**Kick-off: driverless platform cart, 500 kg**

A dealer who equips warehouses wants a driverless platform cart with a touchscreen on a mast. A picker loads it by hand, taps a goal and walks away. The dealer sells and services it himself, so his fitters must reach the battery and fuses with the cart on its wheels. We plan 200 a year.

**Load and size**
- 500 kg, spread over a clear area of at least 750 x 450 mm
- Load surface no higher than 250 mm
- Cart within 1,200 x 600 mm and 1,400 mm high; no more than 120 kg empty
- Turns round in a 1,250 mm aisle

**Duty**
- 1 m/s forward, loaded; stops within 0.5 m
- An 8 hour shift on one charge: a quarter driving loaded, a quarter driving empty, half standing
- Ramps of 4%, and floor sills of 5 mm
- Dry indoor floors, 5 to 35 °C, among people on foot. Work to ISO 3691-4 and ISO 13850, and report every gap.
- People will lean on it: 400 N on a handle 880 mm up, fore or aft, and 200 N on the screen

**Given interfaces**
- The dealer's touch terminal: 330 x 204 x 12 mm, VESA 75, 24 V
- His charging dock: two sprung contacts 84 mm apart, 62 mm above the floor, approached in reverse, 5 A

**Cost and shop**
Works cost should stay below 7,000 dollars, bought parts included. We are a sheet-metal and welding shop with a small machine shop. Press tools can't be written off at this volume, and we have no machine that brushes the edges of large sheets.

---

**Keeping grip from empty to full**

The cart weighs roughly 100 kg and carries five times that. I size everything for 607 kg, as my sum of the pieces comes to 107 kg; the data sheet carries 95 kg as the aim.

The aisle settles where the driven wheels go. With the drive axle at one end, 420 mm from the middle, the far corner would sweep a circle of almost 2 m. With it at mid-length, and the shell's corners rounded to 95 mm, the circle is 1,116 mm over the toe edge. So I use two driven wheels at the middle and a caster at each corner.

Six wheels on an uneven floor need some give. Springs over the drive wheels are the obvious answer, but each wheel should bear about 1 kN at full load. Two such springs push with 2 kN, and the empty cart weighs 1.05 kN, so they would lift it. Instead, a rocker on each side links the drive wheel with the front caster. Its pivot lies 200 mm ahead of the axle, and grip rises with the load. With 500 kg centred on the axle, the pivots take 4,905 x 455/655 = 3.4 kN of it. With the body's weight that is about 2 kN each, and each drive wheel bears 1.05 kN.

The rocker is a 40 x 40 x 3 square tube. At the largest wheel load, with a crate against the mast, 1.7 kN x 200 mm over the 4,170 mm³ left at the pivot hole gives 82 MPa. The wheel stands 93 mm outboard and adds twist; I estimate 157 MPa in all against 235, still to be tested. The fatigue of its welds must be worked out. Rubber buffers end the travel at about 2.6 degrees each way.

**218 mm from floor to load**

The height adds up as follows: caster 82.5, pad 15, rocker 40, free travel 10.5, buffer 8, shelf 6, lidar slot with its floor 32, deck 24. That is 218 mm. A 100 mm caster stands about 125 mm high and would put the deck at 260, over the limit, so I take 70 mm twin-wheel casters, which leaves the sills open.

The frame is one U of 4 mm S235, 176 mm wide, with the battery between the wheels. A ladder of tubes would still need a floor and walls for the electronics; here the walls carry the driver and computer, and cool them. Two bent cross beams and four risers cut from the walls hold the deck.

A plain deck plate about as stiff lengthwise would be 10 mm thick, weigh 40 kg and bring the cart to about 125 kg. A 4 mm S355 plate on 6 x 20 mm ribs, with its edge band and mast foot, comes to about 22 kg. The mast stands near the front edge and leaves 875 x 520 mm free behind it.

**Drive inside the wheel**

Rolling takes 607 x 9.81 x 0.02 = 119 N, or 5 N m a wheel. A 4% ramp adds 238 N, making 15 N m. Gaining 0.3 m/s² on it adds another 7.5.

Between the frame's wall and the shell there are 170 mm. A 70 mm wheel leaves 100 for the axle clamp, brake, motor and reducer, so a geared motor in line with the wheel would have to reach into the battery's space. A direct-drive outer-rotor motor fits inside the 165 mm wheel. It gives 19 N m continuously and 48 at peak, and turns at 116 rpm for 1 m/s. With 1.05 kN on the wheel and a friction of 0.7, the tyre grips to 60 N m.

The axle stands still, in 42CrMo4, clamped on flats. The drum turns on a 6004 and a 6005 bearing. A 30 N m spring-applied brake sits inboard, against 10 N m needed to park on the ramp. The three phase leads and the encoder lead leave through the axle's bore, with free length for the rocker's movement.

**Made without press tools**

At 200 a year, nearly all the steel is laser-cut, bent and welded. The front and rear V walls, the shelves and the caster pads are each one drawing used at both ends. The mast is an aluminium extrusion with screw ports, so its ends need only tapping. The tyre and the screen hood are moulded, and the camera bezel is printed.

The cut edges of shell, deck and rear panel that a hand meets are broken by 0.4 mm. As we can't brush large sheets, the shell and deck are ground by hand and the rear panel is milled. I estimate this at 170 dollars a cart.

**Stopping, seeing and charging**

Certified safety scanners would take a large share of the cost aim, and are taller than the slot. I use two small lidars 30 mm high, one at each end, and a depth camera in front. A two-channel safety relay takes four stop buttons, the toe edge and two watchdog signals. It removes torque, drops the contactor and opens the brake circuit by its own contacts. The buttons at the mast's sides and at the rear can't be seen from the front, so the fourth sits on the mast below the screen. Its plate is yellow, and so are the mast's cap and collar and the floor of the rear well, behind the other three.

The battery holds 38.4 V x 25 Ah = 960 Wh, and 912 with 5% kept in reserve. I reckon with 217 W loaded, 100 W empty and 66 W standing. The shift then averages 112 W and needs 900 Wh. The dock's copper contacts stand furthest out at the rear, and each charging inlet has its own diode, so neither is live from inside.

**One deck, four screws**

The frame, rockers, deck and shell are welded and powder-coated first. Tested electronics trays slide into the frame, then come the wall units, rockers with their hubs, casters, battery, shell and rear panel. The deck goes on last with the mast already bolted to it. Teeth under its ribs guide it while a blind-mate connector joins the mast's cables, so no lead ties the deck down.

Four M8 screws, reached through the lidar slots with a long key, hold it. Without them the deck lifts off, and the battery and blade fuses lie open; the main fuse is reached once the battery is out. Deck and mast together weigh about 31 kg, so this is a lift for two.

**Check against the brief**

- Payload, 500 kg: met for balance and drive with the load centred within 150 mm of the axle, or 100 mm on a floor with a friction of 0.5. At 150 mm behind, a wheel still bears 0.78 kN, and the pair turns the cart with 225 N m against 140. The strength of deck and rockers under the full load is to be tested. The nose beside the mast is no load space: more than 50 kg on its edge leans the cart onto its buffers.
- Clear area: met, 875 x 520 mm. Load height: met, 218 mm.
- Size: met, 1,077 x 525 x 1,238 mm over toe edge and dock contacts. Empty mass: met, 107 kg by my sum, though over the 95 kg I aimed at. The larger battery makes it 111, which leaves 9 kg for the other changes below.
- Turning: met, 1,116 mm. The motors give 2 x 48/0.0825 x 0.206 = 240 N m, against an estimated 140 to swing the casters.
- Speed: met forward, 1 m/s: at 116 rpm the motor's back-EMF is about 1.15 x 19/12 x 12.1 = 22 V, against 38.4. Nothing low is seen behind, so it reverses at only 0.1 m/s.
- Stopping: 0.44 m by estimate, to be tested. Down the ramp it is missed: 727 + 119 - 238 = 608 N takes 0.5 m before any delay, so the brakes must grow to 40 N m. Their room beside the rocker, and their grip with the load off centre, are still to be checked.
- Shift: to be tested. A new battery's 912 Wh against 900 leaves hardly 1%, and an aged one, or a new one that feeds the safety scanner too, will fall short. To last when aged to 80%, with a fifth added for scanner, stronger brakes and guesses, the pack needs 1,080/(38.4 x 0.95 x 0.8) = 37 Ah, about 4 kg more; room for it between the trays is still to be found. Driving loaded without a pause, the new 25 Ah battery lasts about 4.2 hours.
- Ramp of 4%: met, 15 N m against 19.
- Sills of 5 mm: missed from a standstill. Two front casters with about 2.1 kN need 2.1 x 0.60 = 1.26 kN, and the drive peaks at 1.16. With the load centred it creeps over 3 mm; 5 mm takes a run-up at 0.5 m/s, to be tested. Halted against a sill, it must back off and take that run-up: with 0.08 kN of rolling on top, creeping over needs 55 N m a wheel, and at a friction of 0.5 the tyre slips at 43. So the casters need larger wheels, at no more than 114 mm overall height, and the front ones a smaller share of the load, as even 100 mm wheels would take 45 N m there; or the buyer must agree to the run-up; his answer isn't in yet.
- Handle, 400 N: rearward is missed. With the weight at mid-length, at most (1,050 x 455 - 400 x 882)/455 = 275 N stays on the braked wheels, which grip to 190, so the empty cart slides; the rear casters need brakes too. Its balance and the deck under the mast are to be tested. Forward is missed: from 190 N the empty, braked cart leans onto its buffers. The rockers must lock while it stands; how far forward the front casters must then go has to be worked out.
- Screen, 200 N: to be tested.
- ISO 3691-4: missed for detecting people, as lidars and camera are not certified. The lidars see nothing below about 170 mm, and the toe edge only reports a touch at creeping speed. A certified safety scanner must go low into the nose, at a price and in a space still to be worked out. The other clauses, performance levels among them, have yet to be gone through. The model that follows doesn't have the scanner, the rocker locks with the front casters further forward, the braked rear casters, a cure for the sills, the stronger brakes, the larger battery or the higher stop button at the rear yet; these seven hold up its release.
- ISO 13850: met for the buttons' colour and for sight. One can be seen from the front, from either side and from the rear, and the surface behind each is yellow. Missed for the rear button's height: it sits 115 mm above the floor, and the standard wants 600 to 1,700. A higher place for it, which the load can't hide, is still to be found.
- Terminal: met, 330 x 204 x 12 mm, VESA 75, 24 V. Dock: met for place, 2 x 42 = 84 mm apart and 62 mm up; its 5 A depends on the diodes below. Service on its wheels: met, by the four deck screws.
- 5 to 35 °C: to be tested. I expect the charging diodes to reach 90 to 100 °C at the upper end.
- Cost: not costed; the parts list must be priced before release. Laser-cut sheet, shared parts, small lidars and a bare motor in our own hub serve it, but the safety scanner will take a large share of the aim.

design.py (build123d, millimetres) builds the pieces and their assembly, and ends with product, the parts list, where each made piece names the folder of its shop programs. Its other words: bodies: what moves as one, the first standing still; joins: how the copies of a body hold; joints: a tree, each at 0 in the pose drawn; stops: copies that meet at the end of a range; rolls: how it runs on the floor; cables: drawn only; order: each copy with the way it comes from, and how far; show: about six seconds of the product at work; along: threaded on before the wire is fixed; carries: the load of its use; yearly: how many are made in a year; spec: the ratings, loads, sizes and flows of such a product; drives: what moves each axis; tools: tool points with their payload. Part 1 of 4:

FILE: design.py
"""Driverless platform cart for 500 kg, with two hub drives on rockers and a touchscreen on a mast.

The front is toward -y and the robot's left toward +x. The origin is on the floor under the middle of the drive axle.
"""
import math

from build123d import *


SIDES = (1, -1)  # left, right
ENDS = (-1, 1)  # front, rear
CORNERS = [(s, e) for e in ENDS for s in SIDES]
SIDE_NAMES, CORNER_NAMES = ("left", "right"), ("front left", "front right", "rear left", "rear right")
CLEAR = {3: 3.4, 4: 4.5, 5: 5.5, 6: 6.6, 8: 9}  # clearance holes, ISO 273
PITCH = {3: 0.5, 4: 0.7, 5: 0.8, 6: 1, 8: 1.25}
SUNK = {4: 9, 5: 11.2, 8: 18}  # countersinks for ISO 10642 heads
CLINCH_HOLE = {4: 5.4, 5: 6.4}
STANDOFF_HOLE = {3: 4.2, 4: 7.1}
SLOT_PLAY = 0.2  # of laser-cut slots
WELD_GAP = 0.2  # a side, where plates and tubes are set into each other
LEAD_IN = 0.5
EDGE_BREAK = 0.4  # on the cut edges of shell and deck that a hand meets

# ---- Shell
WIDTH, LENGTH, CORNER_R = 520, 1050, 95
SHELL_T = 1.5
SKIRT_Z = 25
EDGE_H, EDGE_T, EDGE_BEVEL = 5, 2.5, 2  # the bevelled rim of the skirt; it stands that far proud to be pressed
EDGE_LEAD_X, EDGE_NOTCH = 100, 4
SEAT_Z = 162  # the slot covers lie on the frame here
SLOT_Z = SEAT_Z + SHELL_T
WAIST = 165  # half length of the side wall that rises to the deck
DECK_GAP = 1.5  # keeps the payload off the shell
SEAM_GAP = 0.2  # butt weld at the rear
VEE_NOSE_X, VEE_NOSE_Y, VEE_FOOT_X, VEE_R = 22, 445, 257, 3  # walls that close the slots behind the lidars' view
VEE_KNEE, VEE_LAND, VEE_WINDOW = (216, 248), 8, (34, 18)  # they bend round the cross beams
COVER_TAIL, COVER_WINDOW_Y, COVER_NOTCH = 130, 380, (42, 417)
SEAT_SCREW_X, SHELF_SCREW, SHELL_PLAY = 228, (58, 391), 2  # the shell floats that far on its screws, to suit a welded frame
LIGHT_Z, LIGHT_H, LIGHT_SIDE_Y, LIGHT_SWEEP = 120, 12, 378, 76  # the lens runs from the side wall this far round the corner
LENS_T, LENS_PLAY = 2, 0.3
STRIP_H, STRIP_T, STRIP_LEAD_Y, STRIP_PAST, STRIP_BLOCK = 20, 4, 372, 7, 6
BADGE, BADGE_R, BADGE_T, BADGE_Z = 52, 8, 2, 91
RECESS_Z, RECESS_LOW, RECESS_TOP, RECESS_BACK, RECESS_DEPTH = 143, 53, 62, 47, 10.5  # half widths of the camera's recess
RECESS_H = SEAT_Z - RECESS_Z
PANE_L, PANE_W, PANE_T, BEZEL_PLAY = 65, 17, 1.5, 0.8
CAMERA_L, CAMERA_W, CAMERA_DEEP, CAMERA_EAR_X, CAMERA_EAR_T = 60, 14, 8, 37, 1.5
CAMERA_SETBACK, VIEW_L, VIEW_W, VIEW_Z = 13, 56, 11, 9  # the camera looks level through the sloping pane, and sees the floor from 250 ahead
BEZEL_STUD_X, BEZEL_WING_T, BEZEL_DROP, STUD_HEAD = 76, 5, 10, (10, 1.3)
LIDAR_Y, LIDAR_D, LIDAR_H = 486, 46, 30
LIDAR_SCREWS = [(-16, -3), (16, -3), (0, -16)]

# ---- Rear panel
PANEL_L, PANEL_H, PANEL_T, PANEL_Z, PANEL_OPENING = 280, 128, 2, 95, (246, 112)
PANEL_SCREWS = [(s * 132, e * 44) for s, e in CORNERS]
WELL_L, WELL_H, WELL_R, WELL_DEEP = 238, 66, 14, 12  # the stop button's whole head stands out, but not as far as the dock's contacts
DEVICE_HOLE, DEVICE_Z, DEVICE_DEEP = 22.3, 115, 34  # IEC 60947-5-1
DEVICE_X = {"stop": 90, "reset": 50, "socket": -50, "key": -90}
SWITCH_W, SWITCH_DEEP, SWITCH_HOLE, SWITCH_STUD_X, SWITCH_STUD_L, SWITCH_THREAD = 60, 40, 45, 14, 14, 10  # the main switch, in the middle of the well
SWITCH_SCREWS = [(s * 24, e * 24) for s, e in CORNERS]
DOCK_L, DOCK_H, DOCK_T, DOCK_R, DOCK_Z, DOCK_SCREW_X, DOCK_BORE_D, DOCK_BORE = 190, 34, 20, 6, 62, 84, 8, 14.4
CONTACT_L, CONTACT_H, CONTACT_T, CONTACT_R, CONTACT_X, CONTACT_SCREW_X, CONTACT_SCREW_L, CONTACT_SINK = 60, 20, 4, 4, 42, 18, 30, 2
TERMINAL_X = CONTACT_X - CONTACT_SCREW_X  # the inner screw of each contact carries its lead
SLEEVE_D, SLEEVE_ID, SLEEVE_L, SLEEVE_HOLE = 8, 4.3, DOCK_T - CONTACT_SINK, 8.5

# ---- Deck
DECK_L, DECK_R, DECK_Z, DECK_EDGE = 980, 45, 218, 24
DECK_T, BAND_T, RIB_T = 4, 2, 6
DECK_LOW, RIB_H = DECK_Z - DECK_EDGE, DECK_EDGE - DECK_T
BEAM_Y, END_RIB_Y = 200, 345  # the frame carries the deck on two cross beams and four risers
LONG_RIB_X, CROSS_RIB_Y, RIB_SHORT = 87, (-END_RIB_Y, -BEAM_Y, 0, BEAM_Y, END_RIB_Y), 10
TAB_W, TAB_T, TAB_R, TAB_KNEE, TAB_TOE, TAB_FLARE, TAB_HOLE = 32, 3, 6, -16, 11, 20, 14  # from its screw
TAB_GAP, TAB_NUT_D, TAB_NUT_L = 5, 18, 17  # the tabs hang clear of the tub's walls; their nuts stand out 2, and run out to 8 to meet them
GUIDE_W, GUIDE_H, GUIDE_LAND, GUIDE_TIP, GUIDE_PLAY = 16, 32, 12, 6, 2  # teeth under the long ribs, which drop between the risers
DECK_SCREW_Y, DECK_SCREW_Z, DECK_SLOT = END_RIB_Y - (RIB_T + TAB_W) / 2, 176, 14  # four level screws, in slots along the tub's walls
FOOT_T, FOOT_BACK, FOOT_FRONT = 10, 44, 50
GLOW_T, GLOW_H, GLOW_SIDE_Y, GLOW_END_X = 6, 18, 190, 28  # light strips that hang half their height under the deck's edge

# ---- Mast and screen
MAST_Y, MAST_W, MAST_D, MAST_R, MAST_H = -420, 150, 70, 15, 820
MAST_WALL, PORT_D, PORT_BOSS, PORT_SLIT, PORT_WEB, PORT_THREAD = 3, 6.8, 14, 3, 5, 22
MAST_PORTS = [(s * 50, e * 22.5) for s, e in CORNERS]
MAST_CABLE_Y = 21
# The mast's leads end in a drawer connector, which mates as the deck is lowered and parts as it is lifted
PLUG_Y, PLUG_L, PLUG_W, PLUG_NOSE, PLUG_TAIL, PLUG_EAR_T, PLUG_PLAY = MAST_Y + MAST_CABLE_Y, 44, 18, 31, 14, 3, 0.2
PLUG_SCREWS, PLUG_PINS = [(s * 32, 0) for s in SIDES], [(s * 16, 0) for s in SIDES]
FUNNEL_H, FUNNEL_FLOOR, FUNNEL_CATCH, FUNNEL_FLOAT = 28, 8, 4, 3
HANDLE_D, HANDLE_WALL, HANDLE_SPAN, HANDLE_Z, HANDLE_PITCH = 25, 2.5, 366, 882, 198
HANDLE_R = 25  # one diameter, the tightest mandrel bend
BAR_D, BAR_END_D, BAR_END, BAR_SCREW = 20, 19.7, 40, 25
CAP_T, CAP_WINDOW = 8, (46, 26)
CAP_Z = DECK_Z + MAST_H + CAP_T
SCREEN_W, SCREEN_H, SCREEN_T, SCREEN_R, SCREEN_Y, SCREEN_Z, SCREEN_TILT = 330, 204, 12, 14, -443, 1140, 15
GLASS_W, GLASS_H, GLASS_T = 294, 166, 1.5
GASKET_T, GASKET_LAP, GASKET_SQUEEZE = 1, 5, 0.2
VESA_HOLES = [(s * 37.5, e * 37.5) for s, e in CORNERS]  # VESA 75
BRACKET_W, BRACKET_T, BRACKET_R, BRACKET_TOP, BRACKET_HEEL, BRACKET_SCREW = 110, 4, 6, 48, 29, (31, 18)
SCREEN_PORT, SCREEN_PORT_H = (16, -18), 6
HOOD_WALL, HOOD_TOP, HOOD_R, HOOD_GAP, HOOD_SCREW, HOOD_STANDOFF, DRAFT = 2.5, 58, 20, 0.4, (24, 15), 10, 1.5
HOOD_WELL, HOOD_WELL_WALL, HOOD_BLEND = 11, 1.6, 1.2
STOP_COLLAR_H, STOP_COLLAR_T, STOP_COLLAR_GAP, STOP_Y, STOP_UP, STOP_HOLE = 35, 3, 1, 5, 18, 22.5
STOP_PLATE, STOP_WINDOW, FRONT_STOP_Z = 60, 34, 925  # the front stop button, between the heights of the handle bars; its nut passes the mast's window
STOP_PLATE_SCREWS = [(s * 24, e * 24) for s, e in CORNERS]
AERIAL, AERIAL_AT = (15, 45, 1.5), (48, 70)

# ---- Wheels and rockers
TRACK, WHEEL_D, TYRE_W, TYRE_R = 412, 165, 70, 5
AXLE_Z = WHEEL_D / 2
CASTER_X, CASTER_Y, CASTER_H, CASTER_WHEEL_D, CASTER_TRAIL = 165, 420, 82.5, 70, 35
CASTER_PLATE, CASTER_PLATE_T = (100, 85), 5
CASTER_HOLES = [(s * 40, e * 30) for s, e in CORNERS]
PAD_T, PAD_WINDOW, PAD_THREAD = 15, 50, 13  # the threads end short of the rocker beam, which covers two of them
TUBE, TUBE_WALL, TUBE_R, CASTER_TUBE_L = 40, 3, 4, 420
ROCKER_X, ROCKER_FRONT = 113, -460
# The frame stands on the rear casters, at the end from which it is loaded, and on these pivots. All wheels stay down with 400 kg on the deck's rear edge,
# or with 500 kg centred from y = -225 (a crate 320 long against the mast) to y = 465. The nose beside the mast is no load space: it bears 50 kg.
PIVOT_Y, PIVOT_Z = -BEAM_Y, CASTER_H + PAD_T + TUBE / 2
PIVOT_D, PIN_D, PIN_OUT, PIN_IN, PIVOT_BOSS_D, PIVOT_PLAY = 20, 19.96, 10, 2, 30, 0.4
BUSH_OD, BUSH_L, BUSH_FLANGE_T = 23, 21.5, 1.5  # ISO 3547
KEEPER_L, KEEPER_H, KEEPER_T, KEEPER_SLOT, KEEPER_BITE, KEEPER_SCREW = 52, 24, 4, 4.4, 4, (16, 20)
CLAMP_L, CLAMP_SLOT, AXLE_CAP_T, CLAMP_GAP = 70, 25.2, 25, 1
CLAMP_SCREWS, CLAMP_THREAD = [(s * 11, e * 22) for s, e in CORNERS], 18  # M8 of class 8.8, tightened to 25 N m
ROCKER_REAR, AXLE_SEAT_H = -CLAMP_L / 2, PAD_T + TUBE  # the beam ends at the axle's seat, level with its top
BUFFER_D, BUFFER_H, BUFFER_STUD, BUFFER_ARM = 25, 8, 6, 215
BUFFER_Y = (PIVOT_Y - BUFFER_ARM, PIVOT_Y + BUFFER_ARM)

# ---- Frame
FRAME_T, FRAME_R, PLATE_T = 4, 4, 6
TUB_X, TUB_Y, TUB_Z = 88, 455, 28
TUB_IN, FLOOR_Z, WALL_Z = TUB_X - FRAME_T, TUB_Z + FRAME_T, SEAT_Z - PLATE_T
TAIL_Y, TAIL_Z = 518, 78  # the tub runs on under the rear panel's controls
RISER_Y = (306, 350)  # here the walls rise to the deck's ribs
BEAM_X, BEAM_W = 204, 80
LUG_X, LUG_T, LUG_R = 190, 8, 24
PIVOT_BOSS_L = LUG_X - TUB_X - 2 * (BUSH_FLANGE_T + PIVOT_PLAY)
PIN_FROM, PIN_TO, PIN_CHAMFER = TUB_IN - PIN_IN - LUG_X - LUG_T, PIN_OUT, 1
MOTOR_WINDOW, DRIVER_HOLE = (26, 36), 8
GROMMET_HOLE, GROMMET_Y, GROMMET_Z, END_PLATE_T = 20, 143, 72, 2
SHELF_FROM, SHELF_EAR_Y, SHELF_NOSE = 375, 400, (30, 498)
STOP_X, EAR_IN = 130, 80
SEAT_X, SEAT_W = (170, 245), 30
SEAT_Y = BEAM_Y - (BEAM_W + SEAT_W) / 2

# ---- Hub drive; z runs outward from the middle of the wheel
# The bearings' standing inner rings slide on (g6), their turning outer rings are tight (N7, to 40 K of warming); the stator's seat is s6
SEAT_FIT, HOUSING_FIT, STATOR_FIT, GLUE_GAP = -0.01, 0.02, 0.04, 0.04
AXLE_IN, AXLE_D, AXLE_SHANK_D, AXLE_FLATS, AXLE_BORE, AXLE_BORE_TO = -113, 25, 24.9, 20, 10, -10
COLLAR_D, STATOR_BORE, SHOULDER_D, SHIM_T, POTTING_L = 31, 28, 26, 0.5, 12
BEARING_Z, BEARING_W, INNER_BEARING, OUTER_BEARING = 33, 12, (25, 47), (20, 42)  # 6005 and 6004, 2RS, C3
BALL_D, BALL_PLAY = 6.35, 0.02
STATOR_HUB, STATOR_WEB_T, STATOR_D, STATOR_ID, STATOR_STACK, STATOR_SLOTS = (11, 31), 8, 122, 84, 50, 27
ROTOR_D, ROTOR_ID, ROTOR_L, MAGNETS, MAGNET_T = 134, 123, 54, 30, 2
LEAD_SLOT, PHASE_LEAD_D, ENCODER_LEAD_D = (-29, 5), 3.5, 3  # each phase is a single core of 2.5 mm2
PHASE_LEADS, ENCODER_LEAD, BRAKE_DROP = [(2, -2), (-2, -2), (-2, 2)], (2, 2), 20  # from the axle's centre line
KEY_W, KEY_H, KEY_L, KEY_SINK, KEY_Z = 8, 7, 14, 4, sum(STATOR_HUB) / 2  # DIN 6885
DRUM_D, DRUM_FLANGE_D, DRUM_BACK, DRUM_STEP_D, DRUM_NOSE_D, DRUM_NOSE, DRUM_RELIEF = 150, 154, 38, 128, 56, 48.5, (36, 46)
COVER_BACK, SPIGOT_Z, SPIGOT_PLAY, COVER_RECESS, COVER_BOSS_D, COVER_NOSE, COVER_BORE = -40, -29, 0.05, (124, -32), 66, -55, 28
COVER_SQUARE, COVER_SQUARE_TO, COVER_PCD, COVER_SCREWS, COVER_THREAD = 56, -43, 142, 6, 10
SEAL_OD, SEAL_W, SEAL_Z = 40, 7, -53
ORING_ID, ORING_CORD, ORING_GROOVE, ORING_Z = 131, 2, 2.8, -32
ENCODER_RING, ENCODER_SCREW, ENCODER_Y, ENCODER_FOOT_T = (54, 68, 2.5), (15.5, 28), (24, 34), 3
BRAKE_D, BRAKE_ID, BRAKE_Z, BRAKE_DISC, BRAKE_PCD, BRAKE_PLATE_T = 138, 70, -68, (-51, -46), 116, 5

# ---- Battery and electrics
BATTERY_W, BATTERY_L, BATTERY_H, BATTERY_SOCKET_H = 140, 250, 150, 8
TRAY_T, TRAY_R, FOAM_T, FOAM_SQUEEZE, BATTERY_LIP = 2, 2, 3, 1, 22
BATTERY_Z = FLOOR_Z + TRAY_T + FOAM_T - FOAM_SQUEEZE
STRAP_W, STRAP_SCREW_X = 36, 96
TRAY_W, BOARD_TRAY_L, POWER_TRAY_L, TRAY_LIP = 104, 200, 230, 14
TRAY_Z = FLOOR_Z + TRAY_T
BOARD_TRAY_AT, POWER_TRAY_AT = (-22, -243), (4, 247)
TRAY_SCREWS = [(s * 34, e * 62) for s, e in CORNERS]
BOARD_T, BOARD_STANDOFF, BOARD_MARGIN = 1.6, 12, 4.5
POWER_BOARD, POWER_BOARD_Y = (84, 104), 44
CONTROL_BOARD, CONTROL_BOARD_Y = (84, 74), -57
DISTRIBUTION_BOARD, DISTRIBUTION_BOARD_Y = (84, 104), 58  # behind the rear cross beam; the main fuse lies before it
POWER_PLUGS = {"battery": (-24, 45), "relay": (-6, 45), "computer": (19, -44), "screen": (-8, -44), "control": (-24, -44)}
CONTROL_PLUGS = {"supply": (-24, 30), "can": (-6, 30), "monitor": (10, 30), "rear lidar": (26, 30), "computer": (35, 12), "scans": (35, -6), "sensor": (-30, 10),
                 "left lights": (22, -30), "front lidar": (0, -30), "right lights": (-22, -30)}
DISTRIBUTION_PLUGS = {"feed": (-26, -45), "contactor": (0, -45), "battery": (26, -45), "left brake": (35, -27), "contacts": (35, -14), "interlock": (35, 1),
                      "right brake": (-35, -27), "driver": (-35, -14), "key": (-35, 1), "socket": (-35, 24), "dock": (-26, 46)}
BLADE_FUSES = {"feed": (3.5, -28), "key": (13, -28), "charge": (22.5, -28)}  # no lead runs over them
FUSE_AT, FUSE_STUD_X, FUSE_POLE_X, FUSE_H = (-2, -101), 39, 22, 28
CONTACTOR_AT, CONTACTOR_D, CONTACTOR_STUD_X, CONTACTOR_POLE_X, CONTACTOR_H, COIL_H = (0, -42), 44, 28, 12, 54, 38
FOOT_LUG_T, SOCKET_H = 4, 6
# Units on the tub's walls, which cool them: side, y, z, length, height, depth
UNITS = {"Servo driver": (-1, 293, 88, 150, 97, 31), "Safety relay": (1, 310, 88, 114, 99, 22.5),
         "Computer": (1, -308, 97, 120, 100, 40), "Inertial sensor": (-1, -240, 72, 40, 36, 16)}
# Pitch along and up; in front, the screws lie above or below the rockers
WALL_SCREWS = {"Servo driver": (130, 60), "Safety relay": (94, 60), "Computer": (100, 90), "Inertial sensor": (28, 24)}
UNIT_THREAD = 8
# Keyed sockets on the units' inner faces: y, z
SOCKETS = {"Servo driver": {"plus": (250, 120), "minus": (270, 100), "torque off": (238, 56), "brakes": (291, 86)},
           "Safety relay": {"contacts": (291, 118), "interlock": (306, 118), "rear stop": (350, 118), "reset": (332, 100)},
           "Computer": {"screen": (-340, 130), "right aerial": (-298, 118), "left aerial": (-314, 118), "supply": (-258, 96), "control": (-288, 84),
                        "scans": (-306, 84), "speaker": (-300, 104), "camera": (-326, 96)},
           "Inertial sensor": {"line": (-240, 84)}}
# and on their ends: end, x, z
END_SOCKETS = {"Servo driver": {"can": (-1, -77, 121), "battery data": (-1, -61, 104), "right motor": (-1, -77, AXLE_Z), "left motor": (-1, -61, AXLE_Z)},
               "Safety relay": {"mast stop": (-1, 73, 125), "supply": (-1, 73, 112), "monitor": (-1, 73, 99), "coil": (-1, 73, 72), "torque off": (-1, 73, 56), "toe edge": (1, 73, 56)}}
SPEAKER_W, SPEAKER_DEEP, SPEAKER_X, SPEAKER_Z = 60, 22, -45, 116  # behind the end plate
SPEAKER_SCREWS = [(s * 24, e * 24) for s, e in CORNERS]
GRILLE_D, GRILLE_PITCH = 5, 10
SADDLE_H, SADDLE_DEEP, SADDLE_W, SADDLE_T = 36, 13, 12, 1.5
TUB_SADDLES, SKIRT_SADDLES = [(-90, 137.5), (90, 137.5), (115, 79)], [*((y, 140) for y in (-170, -90, 90, 170)), (-200, GROMMET_Z)]  # y, z on each side


# ---------------------------------------------------------------- Sketch helpers

def outline(*corners):
    """A face through corners (x, y) or (x, y, radius)."""
    spots, arcs = [Vector(c[0], c[1]) for c in corners], []
    for i, (c, p) in enumerate(zip(corners, spots)):
        if len(c) < 3 or not c[2]:
            arcs.append((p, None, p))
            continue
        back, on = (spots[i - 1] - p).normalized(), (spots[(i + 1) % len(spots)] - p).normalized()
        half = math.acos(back.dot(on)) / 2
        leg = c[2] / math.tan(half)
        arcs.append((p + back * leg, p + (back + on).normalized() * (c[2] / math.sin(half) - c[2]), p + on * leg))
    edges = []
    for (a, middle, b), after in zip(arcs, arcs[1:] + arcs[:1]):
        if middle is not None:
            edges.append(Edge.make_three_point_arc(a, middle, b))
        if (after[0] - b).length > 1e-6:
            edges.append(Edge.make_line(b, after[0]))
    face = Face(Wire(edges))
    return face if face.normal_at().Z > 0 else -face


def mirrored(*half):
    """Corners on one side of x = 0, followed by their mirror images."""
    return [*half, *[(-c[0], *c[1:]) for c in reversed(half)]]


def bent_section(path, thickness, radius):
    """The section of a sheet whose middle follows the path, with that inside radius at each bend."""
    spots = [Vector(*p) for p in path]
    ways = [(b - a).normalized() for a, b in zip(spots, spots[1:])]
    left, right = [], []
    for p, before, after in zip(spots, ways[:1] + ways, ways + ways[-1:]):
        mitre = Vector(-before.Y - after.Y, before.X + after.X) * (thickness / 2 / (1 + before.dot(after)))
        turn = before.cross(after).Z
        radii = (0, 0) if abs(turn) < 1e-9 else (radius, radius + thickness) if turn > 0 else (radius + thickness, radius)
        left.append(((p + mitre).X, (p + mitre).Y, radii[0]))
        right.append(((p - mitre).X, (p - mitre).Y, radii[1]))
    return outline(*right, *reversed(left))


def channel_path(width, height, thickness):
    """The middle of a U that stands on z = 0, by its outside sizes."""
    return mirrored((-(width - thickness) / 2, height), (-(width - thickness) / 2, thickness / 2))


def ring_path(length, thickness, width=WIDTH):
    """The middle of a closed strip, from its seam at +y back to it."""
    x, y = (width - thickness) / 2, (length - thickness) / 2
    return mirrored((-SEAM_GAP / 2, y), (-x, y), (-x, -y))


def outer_edges(edges, length, radius):
    """Those of the edges that lie in the outer face of a closed strip."""
    def from_core(p):
        return math.hypot(max(abs(p.X) - WIDTH / 2 + radius, 0), max(abs(p.Y) - length / 2 + radius, 0))

    return [edge for edge in edges if from_core(edge @ 0.5) > radius - 0.01]


def turned(*corners):
    """Half the section of a round piece, from (diameter, z) or (diameter, z, radius)."""
    return Plane.XZ * outline(*[(c[0] / 2, *c[1:]) for c in corners])


def tube_section(bore, outside, low, high):
    return turned((bore, low), (outside, low), (outside, high), (bore, high))


def polar(diameter, count, start=0):
    return [(diameter / 2 * math.cos(a), diameter / 2 * math.sin(a)) for a in (math.radians(start + 360 * i / count) for i in range(count))]


def place(x=0, y=0, z=0, up=(0, 0, 1)):
    """A place whose z points along up; where that is level, its y points to the sky."""
    up = Vector(up)
    return Location(Plane((x, y, z), x_dir=(1, 0, 0) if abs(up.Z) > 0.999 else Vector(0, 0, 1).cross(up), z_dir=up))


DOWN = (0, 0, -1)
FLIP = Location((0, 0, 0), (180, 0, 0))


def tap_drill(size):
    return round(size - PITCH[size] + 0.01, 1)


def drill_depth(size, thread):
    return thread + 3 * PITCH[size]


# ---------------------------------------------------------------- Frame

def tub_path():
    return channel_path(2 * TUB_X, DECK_LOW - TUB_Z, FRAME_T)


def tongue(middle, top):
    """The two upper corners of a plate that fits inside a cross beam."""
    half = BEAM_W / 2 - FRAME_T - WELD_GAP
    return [(middle + half, top, FRAME_R + 1), (middle - half, top, FRAME_R + 1)]


def unit_screws(name):
    """y and z of a wall unit's screws."""
    (_, y, z, *_), (along, up) = UNITS[name], WALL_SCREWS[name]
    return [(y + s * along / 2, z + e * up / 2) for s, e in CORNERS]


def tray_screws(tray):
    return [(tray[0] + x, tray[1] + y) for x, y in TRAY_SCREWS]


def wall_top():
    """The upper edge of the tub's walls, from the rear: a riser under the deck, a tongue in each cross beam, and a riser again."""
    front, rear = ([(y, DECK_LOW, 3) for y in sorted((e * y for y in RISER_Y), reverse=True)] for e in ENDS)
    steps = (rear, *(tongue(e * BEAM_Y, DECK_LOW - FRAME_T) for e in (1, -1)), front)
    return [corner for a, b in steps for corner in ((a[0], WALL_Z), a, b, (b[0], WALL_Z))]


TUB_GROMMETS = [(-GROMMET_Y, GROMMET_Z), (GROMMET_Y, AXLE_Z - BRAKE_DROP)]  # for the lights' and the brakes' leads


def make_frame_tub():
    """The spine: one U that carries battery and electrics"""
    wall = Plane.YZ.shift_origin((0, 0, -TUB_Z))
    side_view = [(-TUB_Y, 0), (TAIL_Y, 0), (TAIL_Y, TAIL_Z, 5), (TUB_Y, TAIL_Z, 5), (TUB_Y, WALL_Z), *wall_top(), (-TUB_Y, WALL_Z)]
    with BuildPart() as tub:
        extrude(Plane.XZ * bent_section(tub_path(), FRAME_T, FRAME_R), TAIL_Y, both=True)
        extrude(wall * outline(*side_view), TUB_X, both=True, mode=Mode.INTERSECT)
        with BuildSketch(wall):
            with Locations((PIVOT_Y, PIVOT_Z)):
                Circle(PIVOT_D / 2)
            with Locations((CASTER_Y, PIVOT_Z)):
                RectangleRounded(TUBE + 2 * WELD_GAP, TUBE + 2 * WELD_GAP, TUBE_R)
            with Locations((0, AXLE_Z)):  # the axle's clamp covers this window
                RectangleRounded(*MOTOR_WINDOW, 8)
            with Locations(*TUB_GROMMETS):
                Circle(GROMMET_HOLE / 2)
            with Locations(*[(e * DECK_SCREW_Y, DECK_SCREW_Z) for e in ENDS]):
                SlotOverall(DECK_SLOT, CLEAR[8])
        extrude(amount=TUB_X, both=True, mode=Mode.SUBTRACT)
        for name, (side, *_) in UNITS.items():
            with BuildSketch(wall):
                with Locations(*unit_screws(name)):
                    Circle(CLEAR[4] / 2)
            extrude(amount=side * TUB_X, mode=Mode.SUBTRACT)
        with Locations(*tray_screws(BOARD_TRAY_AT), *tray_screws(POWER_TRAY_AT)):
            Hole(CLEAR[5] / 2)
        with Locations((0, LIDAR_Y)), Locations(*LIDAR_SCREWS):  # the rear lidar's screws and their driver pass here, and water drains
            Hole(DRIVER_HOLE / 2)
    return tub.part


def make_end_plate():
    """Shuts the tub's front against what the floor throws up, and carries the speaker; its origin is its grommet"""
    with BuildPart() as end:
        extrude(outline(*mirrored((TUB_X, TUB_Z - GROMMET_Z, FRAME_R + FRAME_T), (TUB_X, WALL_Z - GROMMET_Z))), END_PLATE_T)
        Hole(GROMMET_HOLE / 2)
        with Locations((SPEAKER_X, SPEAKER_Z - GROMMET_Z)):
            with Locations(*SPEAKER_SCREWS):
                Hole(CLEAR[4] / 2)
            with GridLocations(GRILLE_PITCH, GRILLE_PITCH, 4, 4):
                Hole(GRILLE_D / 2)
    return end.part


def cross_beam_path():
    return channel_path(BEAM_W, DECK_LOW - WALL_Z, FRAME_T)


def make_cross_beam():
    """Lies with its web up under the deck"""
    with BuildPart() as beam:
        extrude(Plane.XZ * bent_section(cross_beam_path(), FRAME_T, FRAME_R), BEAM_X, both=True)
    return beam.part


def keeper_screws():
    return [(s * KEEPER_SCREW[0], KEEPER_SCREW[1]) for s in SIDES]


def make_pivot_lug():
    """Outer eye of a rocker's pin"""
    right, left = tongue(0, DECK_LOW - FRAME_T - PIVOT_Z)
    with BuildPart() as lug:
        extrude(outline((right[0], -LUG_R, LUG_R), right, left, (left[0], -LUG_R, LUG_R)), LUG_T)
        Hole(PIVOT_D / 2)
        with Locations(*keeper_screws()):
            Hole(6 / 2)
    return lug.part


def shelf_taps():
    return [(s * SHELF_SCREW[0], SHELF_SCREW[1] - LIDAR_Y) for s in SIDES]


def shelf_buffers():
    return [(s * ROCKER_X, -BUFFER_Y[0] - LIDAR_Y) for s in SIDES]


def shelf_socket_taps():
    return [(x, y - PLUG_Y - LIDAR_Y) for x, y in PLUG_SCREWS]


def make_shelf():
    """Ties the tub's ends, and carries a lidar, the shell and, in front, two buffers and the mast's socket; its origin is under the lidar"""
    back, ear, step, nose = (y - LIDAR_Y for y in (SHELF_FROM, SHELF_EAR_Y, TUB_Y, SHELF_NOSE[1]))
    edge = TUB_X + FRAME_T
    with BuildPart() as shelf:
        extrude(outline(*mirrored((edge, back, 3), (edge, ear, 10), (STOP_X, ear, 10), (STOP_X, step, 10), (SHELF_NOSE[0], step, 10), (SHELF_NOSE[0], nose, 10))), PLATE_T)
        with BuildSketch():
            with Locations((0, -PLUG_Y - LIDAR_Y)):
                RectangleRounded(PLUG_L + 2 * FUNNEL_FLOAT, PLUG_W + 2 * FUNNEL_FLOAT, 4)
            Circle(5)
        extrude(amount=PLATE_T, mode=Mode.SUBTRACT)
        with Locations(*shelf_buffers()):
            Hole(6 / 2)
        with Locations(*shelf_taps()):
            Hole(5 / 2)
        with Locations(*shelf_socket_taps()):
            Hole(4 / 2)
        with Locations(*LIDAR_SCREWS):
            Hole(CLEAR[3] / 2)
    return shelf.part


def stop_ear_taps():
    return [(STRAP_SCREW_X - ROCKER_X, -BUFFER_Y[1]), (0, 0)]


def make_stop_ear():
    """Runs from cross beam to cross beam; carries a rear buffer, at its origin, and a foot of the battery strap"""
    x0, x1 = EAR_IN - ROCKER_X, STOP_X - ROCKER_X
    y0, y1 = (e * (BEAM_Y - BEAM_W / 2) - BUFFER_Y[1] for e in ENDS)
    with BuildPart() as ear:
        extrude(outline((x0, y0, 3), (x1, y0, 10), (x1, y1, 10), (x0, y1, 3)), PLATE_T / 2, both=True)
        with Locations(*stop_ear_taps()):
            Hole(6 / 2)
    return ear.part


def make_shell_seat():
    """Reaches out from a cross beam under a slot cover"""
    x0, x1 = (x - SEAT_SCREW_X for x in SEAT_X)
    half = SEAT_W / 2
    with BuildPart() as seat:
        extrude(outline((x0, -half, 2), (x1, -half, 6), (x1, half, 6), (x0, half, 2)), PLATE_T / 2, both=True)
        Hole(5 / 2)
    return seat.part


def make_caster_tube():
    """Carries the rear casters"""
    with BuildPart() as tube:
        with BuildSketch(Plane.YZ):
            RectangleRounded(TUBE, TUBE, TUBE_R)
            RectangleRounded(TUBE - 2 * TUBE_WALL, TUBE - 2 * TUBE_WALL, TUBE_R - TUBE_WALL, mode=Mode.SUBTRACT)
        extrude(amount=CASTER_TUBE_L / 2, both=True)
    return tube.part


def make_caster_pad():
    """Tapped seat of a caster's plate, which reaches inward under the whole rocker beam"""
    x0, x1, y = ROCKER_X - TUBE / 2 - CASTER_X, CASTER_PLATE[0] / 2, CASTER_PLATE[1] / 2
    with BuildPart() as pad:
        extrude(outline((x0, -y, 8), (x1, -y, 8), (x1, y, 8), (x0, y, 8)), PAD_T)
        Hole(PAD_WINDOW / 2)
        with Locations(*[place(x, y, 0, DOWN) for x, y in CASTER_HOLES]):
            Hole(8 / 2, PAD_THREAD)
            Hole(tap_drill(8) / 2)
    return pad.part


# ---------------------------------------------------------------- Rocker

def make_rocker_beam():
    """Links a drive wheel with the front caster; its origin is the pivot, whose axis is z"""
    with BuildPart() as beam:
        with BuildSketch(Plane.YZ.offset(ROCKER_FRONT - PIVOT_Y)):
            RectangleRounded(TUBE, TUBE, TUBE_R)
            RectangleRounded(TUBE - 2 * TUBE_WALL, TUBE - 2 * TUBE_WALL, TUBE_R - TUBE_WALL, mode=Mode.SUBTRACT)
        extrude(amount=ROCKER_REAR - ROCKER_FRONT)
        Hole((PIVOT_BOSS_D + SLOT_PLAY) / 2)
    return beam.part


def make_pivot_boss():
    """Seat of the two bushes, reamed H7 after welding"""
    with BuildPart() as boss:
        revolve(tube_section(BUSH_OD, PIVOT_BOSS_D, 0, PIVOT_BOSS_L), Axis.Z)
        chamfer(boss.edges().filter_by(GeomType.CIRCLE), LEAD_IN)
    return boss.part


def make_axle_seat():
    """Upper half of the axle's clamp, drawn slot up: the rocker's solid end, welded to the beam all round and ground flush toward the brake"""
    with BuildPart() as seat:
        Box(CLAMP_L, TUBE, AXLE_SEAT_H, align=(Align.CENTER, Align.CENTER, Align.MAX))
        Box(CLAMP_SLOT, TUBE, AXLE_FLATS, mode=Mode.SUBTRACT)
        chamfer(seat.edges().filter_by(Axis.Y).group_by(Axis.Z)[-1].sort_by(Axis.X)[1:3], LEAD_IN)
        with Locations(*[(y, x) for x, y in CLAMP_SCREWS]):
            Hole(8 / 2, CLAMP_THREAD)
            Hole(tap_drill(8) / 2, drill_depth(8, CLAMP_THREAD))
    return seat.part


def make_axle_cap():
    """Lower half of the clamp; its slot is shallower than the flats, so the screws squeeze the axle"""
    with BuildPart() as cap:
        Box(CLAMP_L, TUBE, AXLE_CAP_T, align=(Align.CENTER, Align.CENTER, Align.MAX))
        Box(CLAMP_SLOT, TUBE, AXLE_FLATS - 2 * CLAMP_GAP, mode=Mode.SUBTRACT)
        chamfer(cap.edges().filter_by(Axis.Y).group_by(Axis.Z)[-1].sort_by(Axis.X)[1:3], LEAD_IN)
        with Locations(*[(y, x) for x, y in CLAMP_SCREWS]):
            Hole(CLEAR[8] / 2)
    return cap.part


def make_pivot_pin():
    """Its origin lies in the lug's outer face, where the keeper enters its slot"""
    with BuildPart() as pin:
        revolve(tube_section(0, PIN_D, PIN_FROM, PIN_TO), Axis.Z)
        chamfer(pin.edges().filter_by(GeomType.CIRCLE), PIN_CHAMFER)
        with Locations((0, PIVOT_D / 2 - KEEPER_BITE, 0)):
            Box(PIVOT_D, PIVOT_D, KEEPER_SLOT, align=(Align.CENTER, Align.MIN, Align.MIN), mode=Mode.SUBTRACT)
    return pin.part


def make_pin_keeper():
    """Holds the pin against sliding and turning"""
    with BuildPart() as keeper:
        with BuildSketch():
            with Locations((0, PIVOT_D / 2 - KEEPER_BITE + SLOT_PLAY / 2 + KEEPER_H / 2)):
                RectangleRounded(KEEPER_L, KEEPER_H, 3)
        extrude(amount=KEEPER_T)
        with Locations(*keeper_screws()):
            Hole(CLEAR[6] / 2)
    return keeper.part


def make_pivot_bush():
    od = BUSH_OD + 0.03
    with BuildPart() as bush:
        revolve(turned((PIVOT_D, BUSH_FLANGE_T), (PIVOT_BOSS_D, BUSH_FLANGE_T), (PIVOT_BOSS_D, 0), (od, 0), (od, BUSH_FLANGE_T - BUSH_L + 1),
                       (od - 1, BUSH_FLANGE_T - BUSH_L), (PIVOT_D, BUSH_FLANGE_T - BUSH_L)), Axis.Z)
    return bush.part


def make_buffer():
    with BuildPart() as buffer:
        revolve(turned((0, -BUFFER_H), (BUFFER_D, -BUFFER_H), (BUFFER_D, 0), (6, 0), (6, BUFFER_STUD), (0, BUFFER_STUD)), Axis.Z)
    return buffer.part


def make_caster_plate():
    """The caster's origin is on the floor under its swivel."""
    low = CASTER_H - CASTER_PLATE_T
    with BuildPart() as plate:
        with BuildSketch(Plane.XY.offset(low)):
            RectangleRounded(*CASTER_PLATE, 8)
            with Locations(*CASTER_HOLES):
                Circle(CLEAR[8] / 2, mode=Mode.SUBTRACT)
        extrude(amount=CASTER_PLATE_T)
        revolve(turned((0, low), (60, low), (60, low - 3), (12, low - 3), (12, low - 9), (14, low - 9), (14, low - 12), (0, low - 12)), Axis.Z)
    return plate.part


def make_caster_fork():
    top, hub = CASTER_H - CASTER_PLATE_T - 3.05, CASTER_WHEEL_D / 2
    with BuildPart() as fork:
        revolve(turned((0, top), (66, top, 1.5), (66, top - 3.5), (0, top - 3.5)), Axis.Z)
        extrude(Plane.YZ * outline((-28, top - 3), (-20, top - 20, 10), (CASTER_TRAIL, hub - 20, 14), (CASTER_TRAIL + 20, hub, 14), (28, top - 3)), 9, both=True)
        revolve(turned((0, top), (12.1, top), (12.1, top - 5.9), (14.1, top - 5.9), (14.1, top - 9), (0, top - 9)), Axis.Z, mode=Mode.SUBTRACT)
        with Locations(place(0, CASTER_TRAIL, hub, (1, 0, 0))):
            Hole(12.1 / 2)
    return fork.part


def make_caster_wheels():
    d = CASTER_WHEEL_D
    half = [(12, 9.2), (24, 9.2), (24, 10), (d, 10, 7), (d, 29, 7), (d - 18, 29), (d - 22, 26), (24, 26), (24, 29), (0, 29)]
    with BuildPart() as wheels:
        revolve(turned(*half, *[(c[0], -c[1], *c[2:]) for c in reversed(half)]), Axis.Z)
    return wheels.part


# ---------------------------------------------------------------- Hub drive

def axle_outer_end(stock=0):
    """(diameter, z) from the outer end to the collar; stock is left on the seats for grinding."""
    journal, seat, end = OUTER_BEARING[0] + SEAT_FIT + stock, STATOR_BORE + STATOR_FIT + stock, BEARING_Z + BEARING_W
    return [(journal - stock - 2 * LEAD_IN, end), (journal, end - LEAD_IN - stock / 2), (journal, BEARING_Z - SHIM_T), (SHOULDER_D, BEARING_Z - SHIM_T),
            (SHOULDER_D, STATOR_HUB[1]), (seat - stock - 2 * LEAD_IN, STATOR_HUB[1]), (seat, STATOR_HUB[1] - LEAD_IN - stock / 2),
            (seat, STATOR_HUB[0]), (COLLAR_D, STATOR_HUB[0]), (COLLAR_D, -BEARING_Z)]


def axle_inner_end(stock=0):
    """(diameter, z) from the inner end to the collar."""
    seat = AXLE_D + SEAT_FIT + stock
    return [(AXLE_SHANK_D - 2, AXLE_IN), (AXLE_SHANK_D, AXLE_IN + 1), (AXLE_SHANK_D, COVER_NOSE - 1), (seat, COVER_NOSE), (seat, -BEARING_Z), (COLLAR_D, -BEARING_Z)]


def make_axle():
    """Stands still; the leads leave through its bore"""
    with BuildPart() as axle:
        revolve(turned((0, BEARING_Z + BEARING_W), *axle_outer_end(), *axle_inner_end()[-2::-1], (AXLE_BORE, AXLE_IN), (AXLE_BORE, AXLE_BORE_TO),
                       (0, AXLE_BORE_TO + AXLE_BORE / 2 / math.tan(math.radians(70)))), Axis.Z)
        with Locations(*[(0, s * (AXLE_FLATS + AXLE_D) / 2, BRAKE_Z) for s in SIDES]):
            Box(AXLE_D, AXLE_D, BRAKE_Z - AXLE_IN, align=(Align.CENTER, Align.CENTER, Align.MAX), mode=Mode.SUBTRACT)
        with BuildSketch(Plane.XZ):
            with Locations((0, sum(LEAD_SLOT) / 2)):
                SlotOverall(LEAD_SLOT[1] - LEAD_SLOT[0], AXLE_BORE + 1, rotation=90)
        extrude(amount=-COLLAR_D, mode=Mode.SUBTRACT)
        with BuildSketch(Plane.XZ.offset(KEY_SINK - STATOR_BORE / 2)):
            with Locations((0, KEY_Z)):
                SlotOverall(KEY_L, KEY_W, rotation=90)
        extrude(amount=-KEY_H, mode=Mode.SUBTRACT)
    return axle.part


def drum_inside():
    """(diameter, z) from the mouth to the bottom."""
    mouth, seat = -TYRE_W / 2, OUTER_BEARING[1] - HOUSING_FIT
    return [(ROTOR_D + 1, mouth), (ROTOR_D, mouth + 1.5), (ROTOR_D, ROTOR_L / 2), (DRUM_STEP_D, ROTOR_L / 2), (DRUM_STEP_D, BEARING_Z),
            (seat + 2 * LEAD_IN, BEARING_Z), (seat, BEARING_Z + LEAD_IN), (seat, BEARING_Z + BEARING_W), (DRUM_RELIEF[0], BEARING_Z + BEARING_W)]


def drum_rim():
    return [(DRUM_D - 1, -TYRE_W / 2), (DRUM_D, -TYRE_W / 2 + 1.5), (DRUM_D, TYRE_W / 2), (DRUM_FLANGE_D, TYRE_W / 2), (DRUM_FLANGE_D, DRUM_BACK - LEAD_IN)]


def drum_back():
    return [(DRUM_NOSE_D - 4, DRUM_NOSE), (DRUM_NOSE_D, DRUM_NOSE - 2), (DRUM_NOSE_D, DRUM_BACK + 3), (DRUM_NOSE_D + 6, DRUM_BACK),
            (DRUM_FLANGE_D - 2 * LEAD_IN, DRUM_BACK), (DRUM_FLANGE_D, DRUM_BACK - LEAD_IN)]


def make_wheel_drum():
    """Rim and outer side of the wheel: carries tyre, rotor and the outer bearing"""
    with BuildPart() as drum:
        revolve(turned(*drum_inside(), DRUM_RELIEF, (0, DRUM_RELIEF[1]), (0, DRUM_NOSE), *drum_back(), *drum_rim()[-2::-1]), Axis.Z)
        with Locations(place(z=-TYRE_W / 2, up=DOWN)), PolarLocations(COVER_PCD / 2, COVER_SCREWS):
            Hole(4 / 2, COVER_THREAD)
            Hole(tap_drill(4) / 2, drill_depth(4, COVER_THREAD))
    return drum.part


def cover_inside():
    """(diameter, z) from the spigot's end through the bore."""
    (recess, floor), seat, ring = COVER_RECESS, INNER_BEARING[1] - HOUSING_FIT, ENCODER_RING[1] + 0.1
    back = -BEARING_Z - BEARING_W
    return [(recess, SPIGOT_Z), (recess, floor), (ring, floor), (ring, -BEARING_Z), (seat + 2 * LEAD_IN, -BEARING_Z), (seat, -BEARING_Z - LEAD_IN), (seat, back),
            (SEAL_OD + 2 * LEAD_IN, back), (SEAL_OD, back - LEAD_IN), (SEAL_OD, SEAL_Z), (COVER_BORE, SEAL_Z)]


def cover_rim():
    spigot = ROTOR_D - SPIGOT_PLAY
    return [(spigot - 2 * LEAD_IN, SPIGOT_Z), (spigot, SPIGOT_Z - LEAD_IN), (spigot, -TYRE_W / 2), (DRUM_FLANGE_D, -TYRE_W / 2), (DRUM_FLANGE_D, COVER_BACK + LEAD_IN)]


def cover_back():
    return [(COVER_BOSS_D - 2, COVER_NOSE), (COVER_BOSS_D, COVER_NOSE + 1), (COVER_BOSS_D, COVER_BACK), (DRUM_FLANGE_D - 2 * LEAD_IN, COVER_BACK), (DRUM_FLANGE_D, COVER_BACK + LEAD_IN)]


def make_hub_cover():
    """Inner side of the wheel: carries bearing, seal and encoder ring, and drives the brake disc by its square"""
    with BuildPart() as cover:
        revolve(turned(*cover_inside(), (COVER_BORE, COVER_NOSE), *cover_back(), *cover_rim()[-2::-1]), Axis.Z)
        revolve(tube_section(ORING_ID, DRUM_D, ORING_Z - ORING_GROOVE / 2, ORING_Z + ORING_GROOVE / 2), Axis.Z, mode=Mode.SUBTRACT)
        with BuildSketch(Plane.XY.offset(COVER_SQUARE_TO)):
            Circle(COVER_BOSS_D)
            Rectangle(COVER_SQUARE, COVER_SQUARE, mode=Mode.SUBTRACT)
        extrude(amount=COVER_NOSE - COVER_SQUARE_TO, mode=Mode.SUBTRACT)
        with Locations(place(z=COVER_BACK, up=DOWN)), PolarLocations(COVER_PCD / 2, COVER_SCREWS):
            CounterSinkHole(CLEAR[4] / 2, SUNK[4] / 2, counter_sink_angle=90)
    return cover.part


BRAKE_SCREWS = polar(BRAKE_PCD, 3, 90)

def make_brake_plate():
    """Takes the brake's torque to the axle's flats"""
    with BuildPart() as plate:
        with BuildSketch() as eye:
            Circle((AXLE_SHANK_D + SLOT_PLAY) / 2)
            Rectangle(BRAKE_D, AXLE_FLATS + SLOT_PLAY, mode=Mode.INTERSECT)
        with BuildSketch() as disc:
            Circle(BRAKE_D / 2)
            add(eye.sketch, mode=Mode.SUBTRACT)
        extrude(disc.sketch, BRAKE_PLATE_T)
        with Locations(*[place(x, y, 0, DOWN) for x, y in BRAKE_SCREWS]):
            CounterSinkHole(CLEAR[5] / 2, SUNK[5] / 2, counter_sink_angle=90)
    return plate.part


def encoder_screws():
    return [(s * ENCODER_SCREW[0], ENCODER_SCREW[1]) for s in SIDES]


def make_stator():
    low, high = STATOR_HUB
    with BuildPart() as stator:
        revolve(turned((STATOR_BORE, low, 0.8), (STATOR_ID, low), (STATOR_ID, -STATOR_STACK / 2), (STATOR_D, -STATOR_STACK / 2), (STATOR_D, STATOR_STACK / 2),
                       (STATOR_ID, STATOR_STACK / 2), (STATOR_ID, low + STATOR_WEB_T), (44, low + STATOR_WEB_T), (44, high), (STATOR_BORE, high)), Axis.Z)
        with PolarLocations(STATOR_D / 2 - 8, STATOR_SLOTS):  # coils
            Box(11, 8.5, STATOR_STACK + 10)
        with PolarLocations(STATOR_D / 2, STATOR_SLOTS, 180 / STATOR_SLOTS):
            Box(6, 2, STATOR_STACK, mode=Mode.SUBTRACT)
        Box(KEY_W, STATOR_BORE / 2 - KEY_SINK + KEY_H + 0.3, 2 * high, align=(Align.CENTER, Align.MIN, Align.CENTER), mode=Mode.SUBTRACT)
        with Locations(*encoder_screws()):
            Hole(3 / 2)
    return stator.part


def make_rotor():
    with BuildPart() as rotor:
        revolve(tube_section(ROTOR_ID, ROTOR_D - GLUE_GAP, -ROTOR_L / 2, ROTOR_L / 2), Axis.Z)
        chamfer(rotor.edges().filter_by(GeomType.CIRCLE).group_by(SortBy.RADIUS)[-1], LEAD_IN)
        with PolarLocations(ROTOR_ID / 2, MAGNETS):
            Box(2 * MAGNET_T, 1.5, ROTOR_L, mode=Mode.SUBTRACT)
    return rotor.part


def make_key():
    with BuildPart() as key:
        with BuildSketch(Plane.XZ):
            SlotOverall(KEY_L, KEY_W, rotation=90)
        extrude(amount=-KEY_H)
    return key.part


def make_shim():
    """DIN 988; chosen at assembly, 0.3 to 0.7 thick, so that the bearings have 0.05 of end float"""
    with BuildPart() as shim:
        revolve(tube_section(OUTER_BEARING[0] + 0.1, SHOULDER_D, -SHIM_T, 0), Axis.Z)
    return shim.part


def make_potting():
    """Shuts the axle's bore round the motor and encoder leads, and holds them against a pull"""
    with BuildPart() as potting:
        with BuildSketch():
            Circle((AXLE_BORE - GLUE_GAP) / 2)
            for spots, lead in ((PHASE_LEADS, PHASE_LEAD_D), ([ENCODER_LEAD], ENCODER_LEAD_D)):
                with Locations(*spots):
                    Circle((lead + GLUE_GAP) / 2, mode=Mode.SUBTRACT)
        extrude(amount=POTTING_L)
    return potting.part


def make_tyre():
    """Polyurethane of 92 Shore A, moulded onto the blasted and primed drum, to which it bonds"""
    with BuildPart() as tyre:
        revolve(turned((DRUM_D, -TYRE_W / 2), (WHEEL_D, -TYRE_W / 2, TYRE_R), (WHEEL_D, TYRE_W / 2, TYRE_R), (DRUM_D, TYRE_W / 2)), Axis.Z)
    return tyre.part


def make_bearing_ring(sizes, outer):
    bore, outside = sizes
    with BuildPart() as ring:
        revolve(tube_section(bore + 7.4, outside, 0, BEARING_W) if outer else tube_section(bore, bore + 7, 0, BEARING_W), Axis.Z)
        fillet(ring.edges().filter_by(GeomType.CIRCLE).group_by(SortBy.RADIUS)[-1 if outer else 0], 0.6)
        with Locations((0, 0, BEARING_W / 2)):
            Torus((bore + outside) / 4, BALL_D / 2 + (0 if outer else BALL_PLAY), mode=Mode.ADD if outer else Mode.SUBTRACT)
    return ring.part


def make_lip_seal():
    with BuildPart() as seal:
        revolve(turned((SEAL_OD, 0, 0.8), (SEAL_OD, SEAL_W), (SEAL_OD - 3, SEAL_W), (SEAL_OD - 3, 2), (AXLE_D + 5, 2), (AXLE_D + 4, SEAL_W - 1),
                       (AXLE_D + 1, SEAL_W - 1), (AXLE_D + SEAT_FIT, SEAL_W - 2), (AXLE_D + 2, 0)), Axis.Z)
    return seal.part


def make_o_ring():
    with BuildPart() as ring:
        Torus((ORING_ID + ORING_CORD) / 2, ORING_CORD / 2)
    return ring.part


def make_encoder_ring():
    with BuildPart() as ring:
        revolve(tube_section(ENCODER_RING[0], ENCODER_RING[1], 0, ENCODER_RING[2]), Axis.Z)
        chamfer(ring.edges().filter_by(GeomType.CIRCLE).group_by(SortBy.RADIUS)[-1], LEAD_IN)
    return ring.part


def make_encoder_head():
    """Reads the ring across 1 mm, and straddles the motor's leads."""
    web, face = STATOR_HUB[0], ENCODER_RING[2] - BEARING_Z + 1
    side = mirrored((12, face), (12, web - ENCODER_FOOT_T), (19, web - ENCODER_FOOT_T), (19, web), (7, web), (7, -10))
    with BuildPart() as head:
        extrude(Plane.XZ.offset(-ENCODER_Y[0]) * outline(*side), ENCODER_Y[1] - ENCODER_Y[0], dir=(0, 1, 0))
        Cylinder(STATOR_ID / 2 - 1, TYRE_W, mode=Mode.INTERSECT)
        with Locations(*encoder_screws()):
            Hole(CLEAR[3] / 2)
    return head.part


def make_brake_body():
    low, high = BRAKE_DISC[0] - 0.1, BRAKE_DISC[1] + 0.1
    with BuildPart() as brake:
        revolve(tube_section(BRAKE_ID, BRAKE_D, BRAKE_Z, low), Axis.Z)
        revolve(tube_section(BRAKE_D - 2, BRAKE_D, low - 4.5, low - 4), Axis.Z, mode=Mode.SUBTRACT)
        with Locations((0, 0, (low + high) / 2)), PolarLocations(BRAKE_D / 2 - 5, 3, 30):
            Cylinder(4, high - low)
        revolve(tube_section(BRAKE_ID, BRAKE_D, high, high + 3), Axis.Z)
        with Locations(*[place(x, y, BRAKE_Z, DOWN) for x, y in BRAKE_SCREWS]):
            Hole(5 / 2, 10)
    return brake.part


def make_brake_disc():
    with BuildPart() as disc:
        with BuildSketch(Plane.XY.offset(BRAKE_DISC[0])):
            Rectangle(COVER_SQUARE + 0.1, COVER_SQUARE + 0.1)
            Circle(COVER_BOSS_D / 2 + 0.2, mode=Mode.INTERSECT)
        bore = extrude(amount=BRAKE_DISC[1] - BRAKE_DISC[0], mode=Mode.PRIVATE)
        revolve(tube_section(0, BRAKE_PCD, *BRAKE_DISC), Axis.Z)
        add(bore, mode=Mode.SUBTRACT)
    return disc.part


# ---------------------------------------------------------------- Deck

def mast_foot_holes(y):
    return [(px, y + py) for px, py in MAST_PORTS]


def make_deck_plate():
    with BuildPart() as deck:
        with BuildSketch():
            RectangleRounded(WIDTH - 2 * BAND_T, DECK_L - 2 * BAND_T, DECK_R - BAND_T)
        extrude(amount=DECK_T)
        with Locations(*mast_foot_holes(MAST_Y)):  # under the mast
            Hole(CLEAR[8] / 2)
        with BuildSketch():
            with Locations((0, PLUG_Y)):
                RectangleRounded(PLUG_L + 3, PLUG_W + 3, 4)
        extrude(amount=DECK_T, mode=Mode.SUBTRACT)
    return deck.part


def make_deck_band():
    with BuildPart() as band:
        extrude(bent_section(ring_path(DECK_L, BAND_T), BAND_T, DECK_R - BAND_T), DECK_EDGE)
        chamfer(outer_edges(band.edges().filter_by(Plane.XY), DECK_L, DECK_R), EDGE_BREAK)
    return band.part


def make_rib(length, crossings, slot_up, teeth=()):
    """Ribs cross in half laps; the long ribs keep their lower edge, which the load stretches"""
    with BuildPart() as rib:
        with BuildSketch():
            Rectangle(length, RIB_H)
            for tooth in teeth:
                add(tooth)
            with Locations(*[(x, slot_up * RIB_H / 2) for x in crossings]):
                Rectangle(RIB_T + 2 * WELD_GAP, RIB_H, mode=Mode.SUBTRACT)
        extrude(amount=RIB_T / 2, both=True)
    return rib.part


def make_long_rib():
    """Its teeth lead the deck in lengthwise before the mast's plug meets its socket"""
    face, low = RISER_Y[0] - GUIDE_PLAY, -RIB_H / 2
    tooth = [(face, 0, 0), (face, low - GUIDE_LAND, 0), (face - GUIDE_W + GUIDE_TIP, low - GUIDE_H, 2), (face - GUIDE_W, low - GUIDE_H, 2), (face - GUIDE_W, 0, 0)]
    return make_rib(DECK_L - 2 * RIB_SHORT, CROSS_RIB_Y, 1, [outline(*[(e * x, y, r) for x, y, r in tooth]) for e in ENDS])


def make_cross_rib():
    return make_rib(WIDTH - 2 * RIB_SHORT, [s * LONG_RIB_X for s in SIDES], -1)


def mast_foot_taps():
    return [(x, y + MAST_CABLE_Y) for x, y in PLUG_SCREWS]


def make_mast_foot():
    """Stiffens the deck under the mast, and carries the mast's plug"""
    half = LONG_RIB_X - RIB_T / 2 - WELD_GAP
    with BuildPart() as foot:
        extrude(outline(*mirrored((half, -FOOT_FRONT, 5), (half, FOOT_BACK, 5))), FOOT_T)
        with Locations(*mast_foot_holes(0)):
            Hole(CLEAR[8] / 2)
        with BuildSketch():
            with Locations((0, MAST_CABLE_Y)):
                RectangleRounded(PLUG_L + 1, PLUG_W + 1, 4)
        extrude(amount=FOOT_T, mode=Mode.SUBTRACT)
        with Locations(*mast_foot_taps()):
            Hole(4 / 2)
    return foot.part


def tab_path():
    toe = Vector(0, -TAB_TOE).rotate(Axis.Z, -TAB_FLARE)
    return [(0, DECK_Z - DECK_T - DECK_SCREW_Z), (0, TAB_KNEE), (toe.X, TAB_KNEE + toe.Y)]


def make_deck_tab():
    """Hangs from the deck plate and an end rib, clear of the tub's wall; its toe leads the deck in"""
    with BuildPart() as tab:
        extrude(Plane.XZ * bent_section(tab_path(), TAB_T, TAB_R), TAB_W / 2, both=True)
        with Locations(place(up=(1, 0, 0))):
            Hole(TAB_HOLE / 2)
    return tab.part


def make_tab_nut():
    """A tolerance-compensating nut; z = 0 is the tab's outer face. The entering screw drags its sleeve out on a left-hand thread until this meets the wall,
    and then clamps through it, so the tab is never bent."""
    body, knurl, flange, foot, sleeve, bore, thread_top = TAB_HOLE - 0.5, TAB_HOLE + 0.04, 0.8, 1.2, 12, 8.4, -TAB_T - 1
    with BuildPart() as nut:
        revolve(turned((8, -TAB_NUT_L), (body, -TAB_NUT_L), (body, thread_top), (knurl, -TAB_T), (knurl, 0), (TAB_NUT_D, 0), (TAB_NUT_D, flange), (sleeve, flange),
                       (sleeve, TAB_GAP - foot), (TAB_NUT_D, TAB_GAP - foot), (TAB_NUT_D - 1, TAB_GAP), (bore, TAB_GAP), (bore, thread_top), (8, thread_top)), Axis.Z)
    return nut.part


def plug_ears():
    with BuildSketch() as ears:
        RectangleRounded(2 * PLUG_SCREWS[0][0] + 12, PLUG_W - 4, 4)
        with Locations(*PLUG_SCREWS):
            Circle(CLEAR[4] / 2, mode=Mode.SUBTRACT)
    return ears.sketch


def make_mast_plug():
    ears = plug_ears()
    with BuildPart() as plug:
        with BuildSketch(Plane.XY.offset(-PLUG_NOSE)):
            RectangleRounded(PLUG_L, PLUG_W, 4)
        extrude(amount=PLUG_NOSE + PLUG_TAIL)
        chamfer(plug.edges().group_by(Axis.Z)[0], 2)
        extrude(ears, -PLUG_EAR_T)
        with Locations(*[(x, y, -PLUG_NOSE) for x, y in PLUG_PINS]):
            Cylinder(3 / 2, FUNNEL_FLOOR, align=(Align.CENTER, Align.CENTER, Align.MAX))
    return plug.part


def make_mast_socket():
    """z = 0 is the shelf's top. Its funnel catches the plug from 6 aside, and it floats 3 each way on bushes in its ears, which aren't drawn"""
    ears, mouth = plug_ears(), [size + PLUG_PLAY + 2 * FUNNEL_CATCH for size in (PLUG_L, PLUG_W)]
    with BuildPart() as receptacle:
        with BuildSketch():
            RectangleRounded(PLUG_L, PLUG_W, 4)
        extrude(amount=-PLUG_TAIL)
        extrude(ears, PLUG_EAR_T)
        with BuildSketch():
            RectangleRounded(mouth[0] + 2, mouth[1] + 2, 5 + FUNNEL_CATCH)
        extrude(amount=FUNNEL_H)
        with BuildSketch(Plane.XY.offset(FUNNEL_FLOOR)):
            RectangleRounded(PLUG_L + PLUG_PLAY, PLUG_W + PLUG_PLAY, 4)
        extrude(amount=FUNNEL_H, mode=Mode.SUBTRACT)
        chamfer(receptacle.faces().sort_by(Axis.Z)[-1].inner_wires()[0].edges(), FUNNEL_CATCH)
        with Locations(*[(x, y, FUNNEL_FLOOR) for x, y in PLUG_PINS]):
            Hole(3 / 2, FUNNEL_FLOOR)
    return receptacle.part
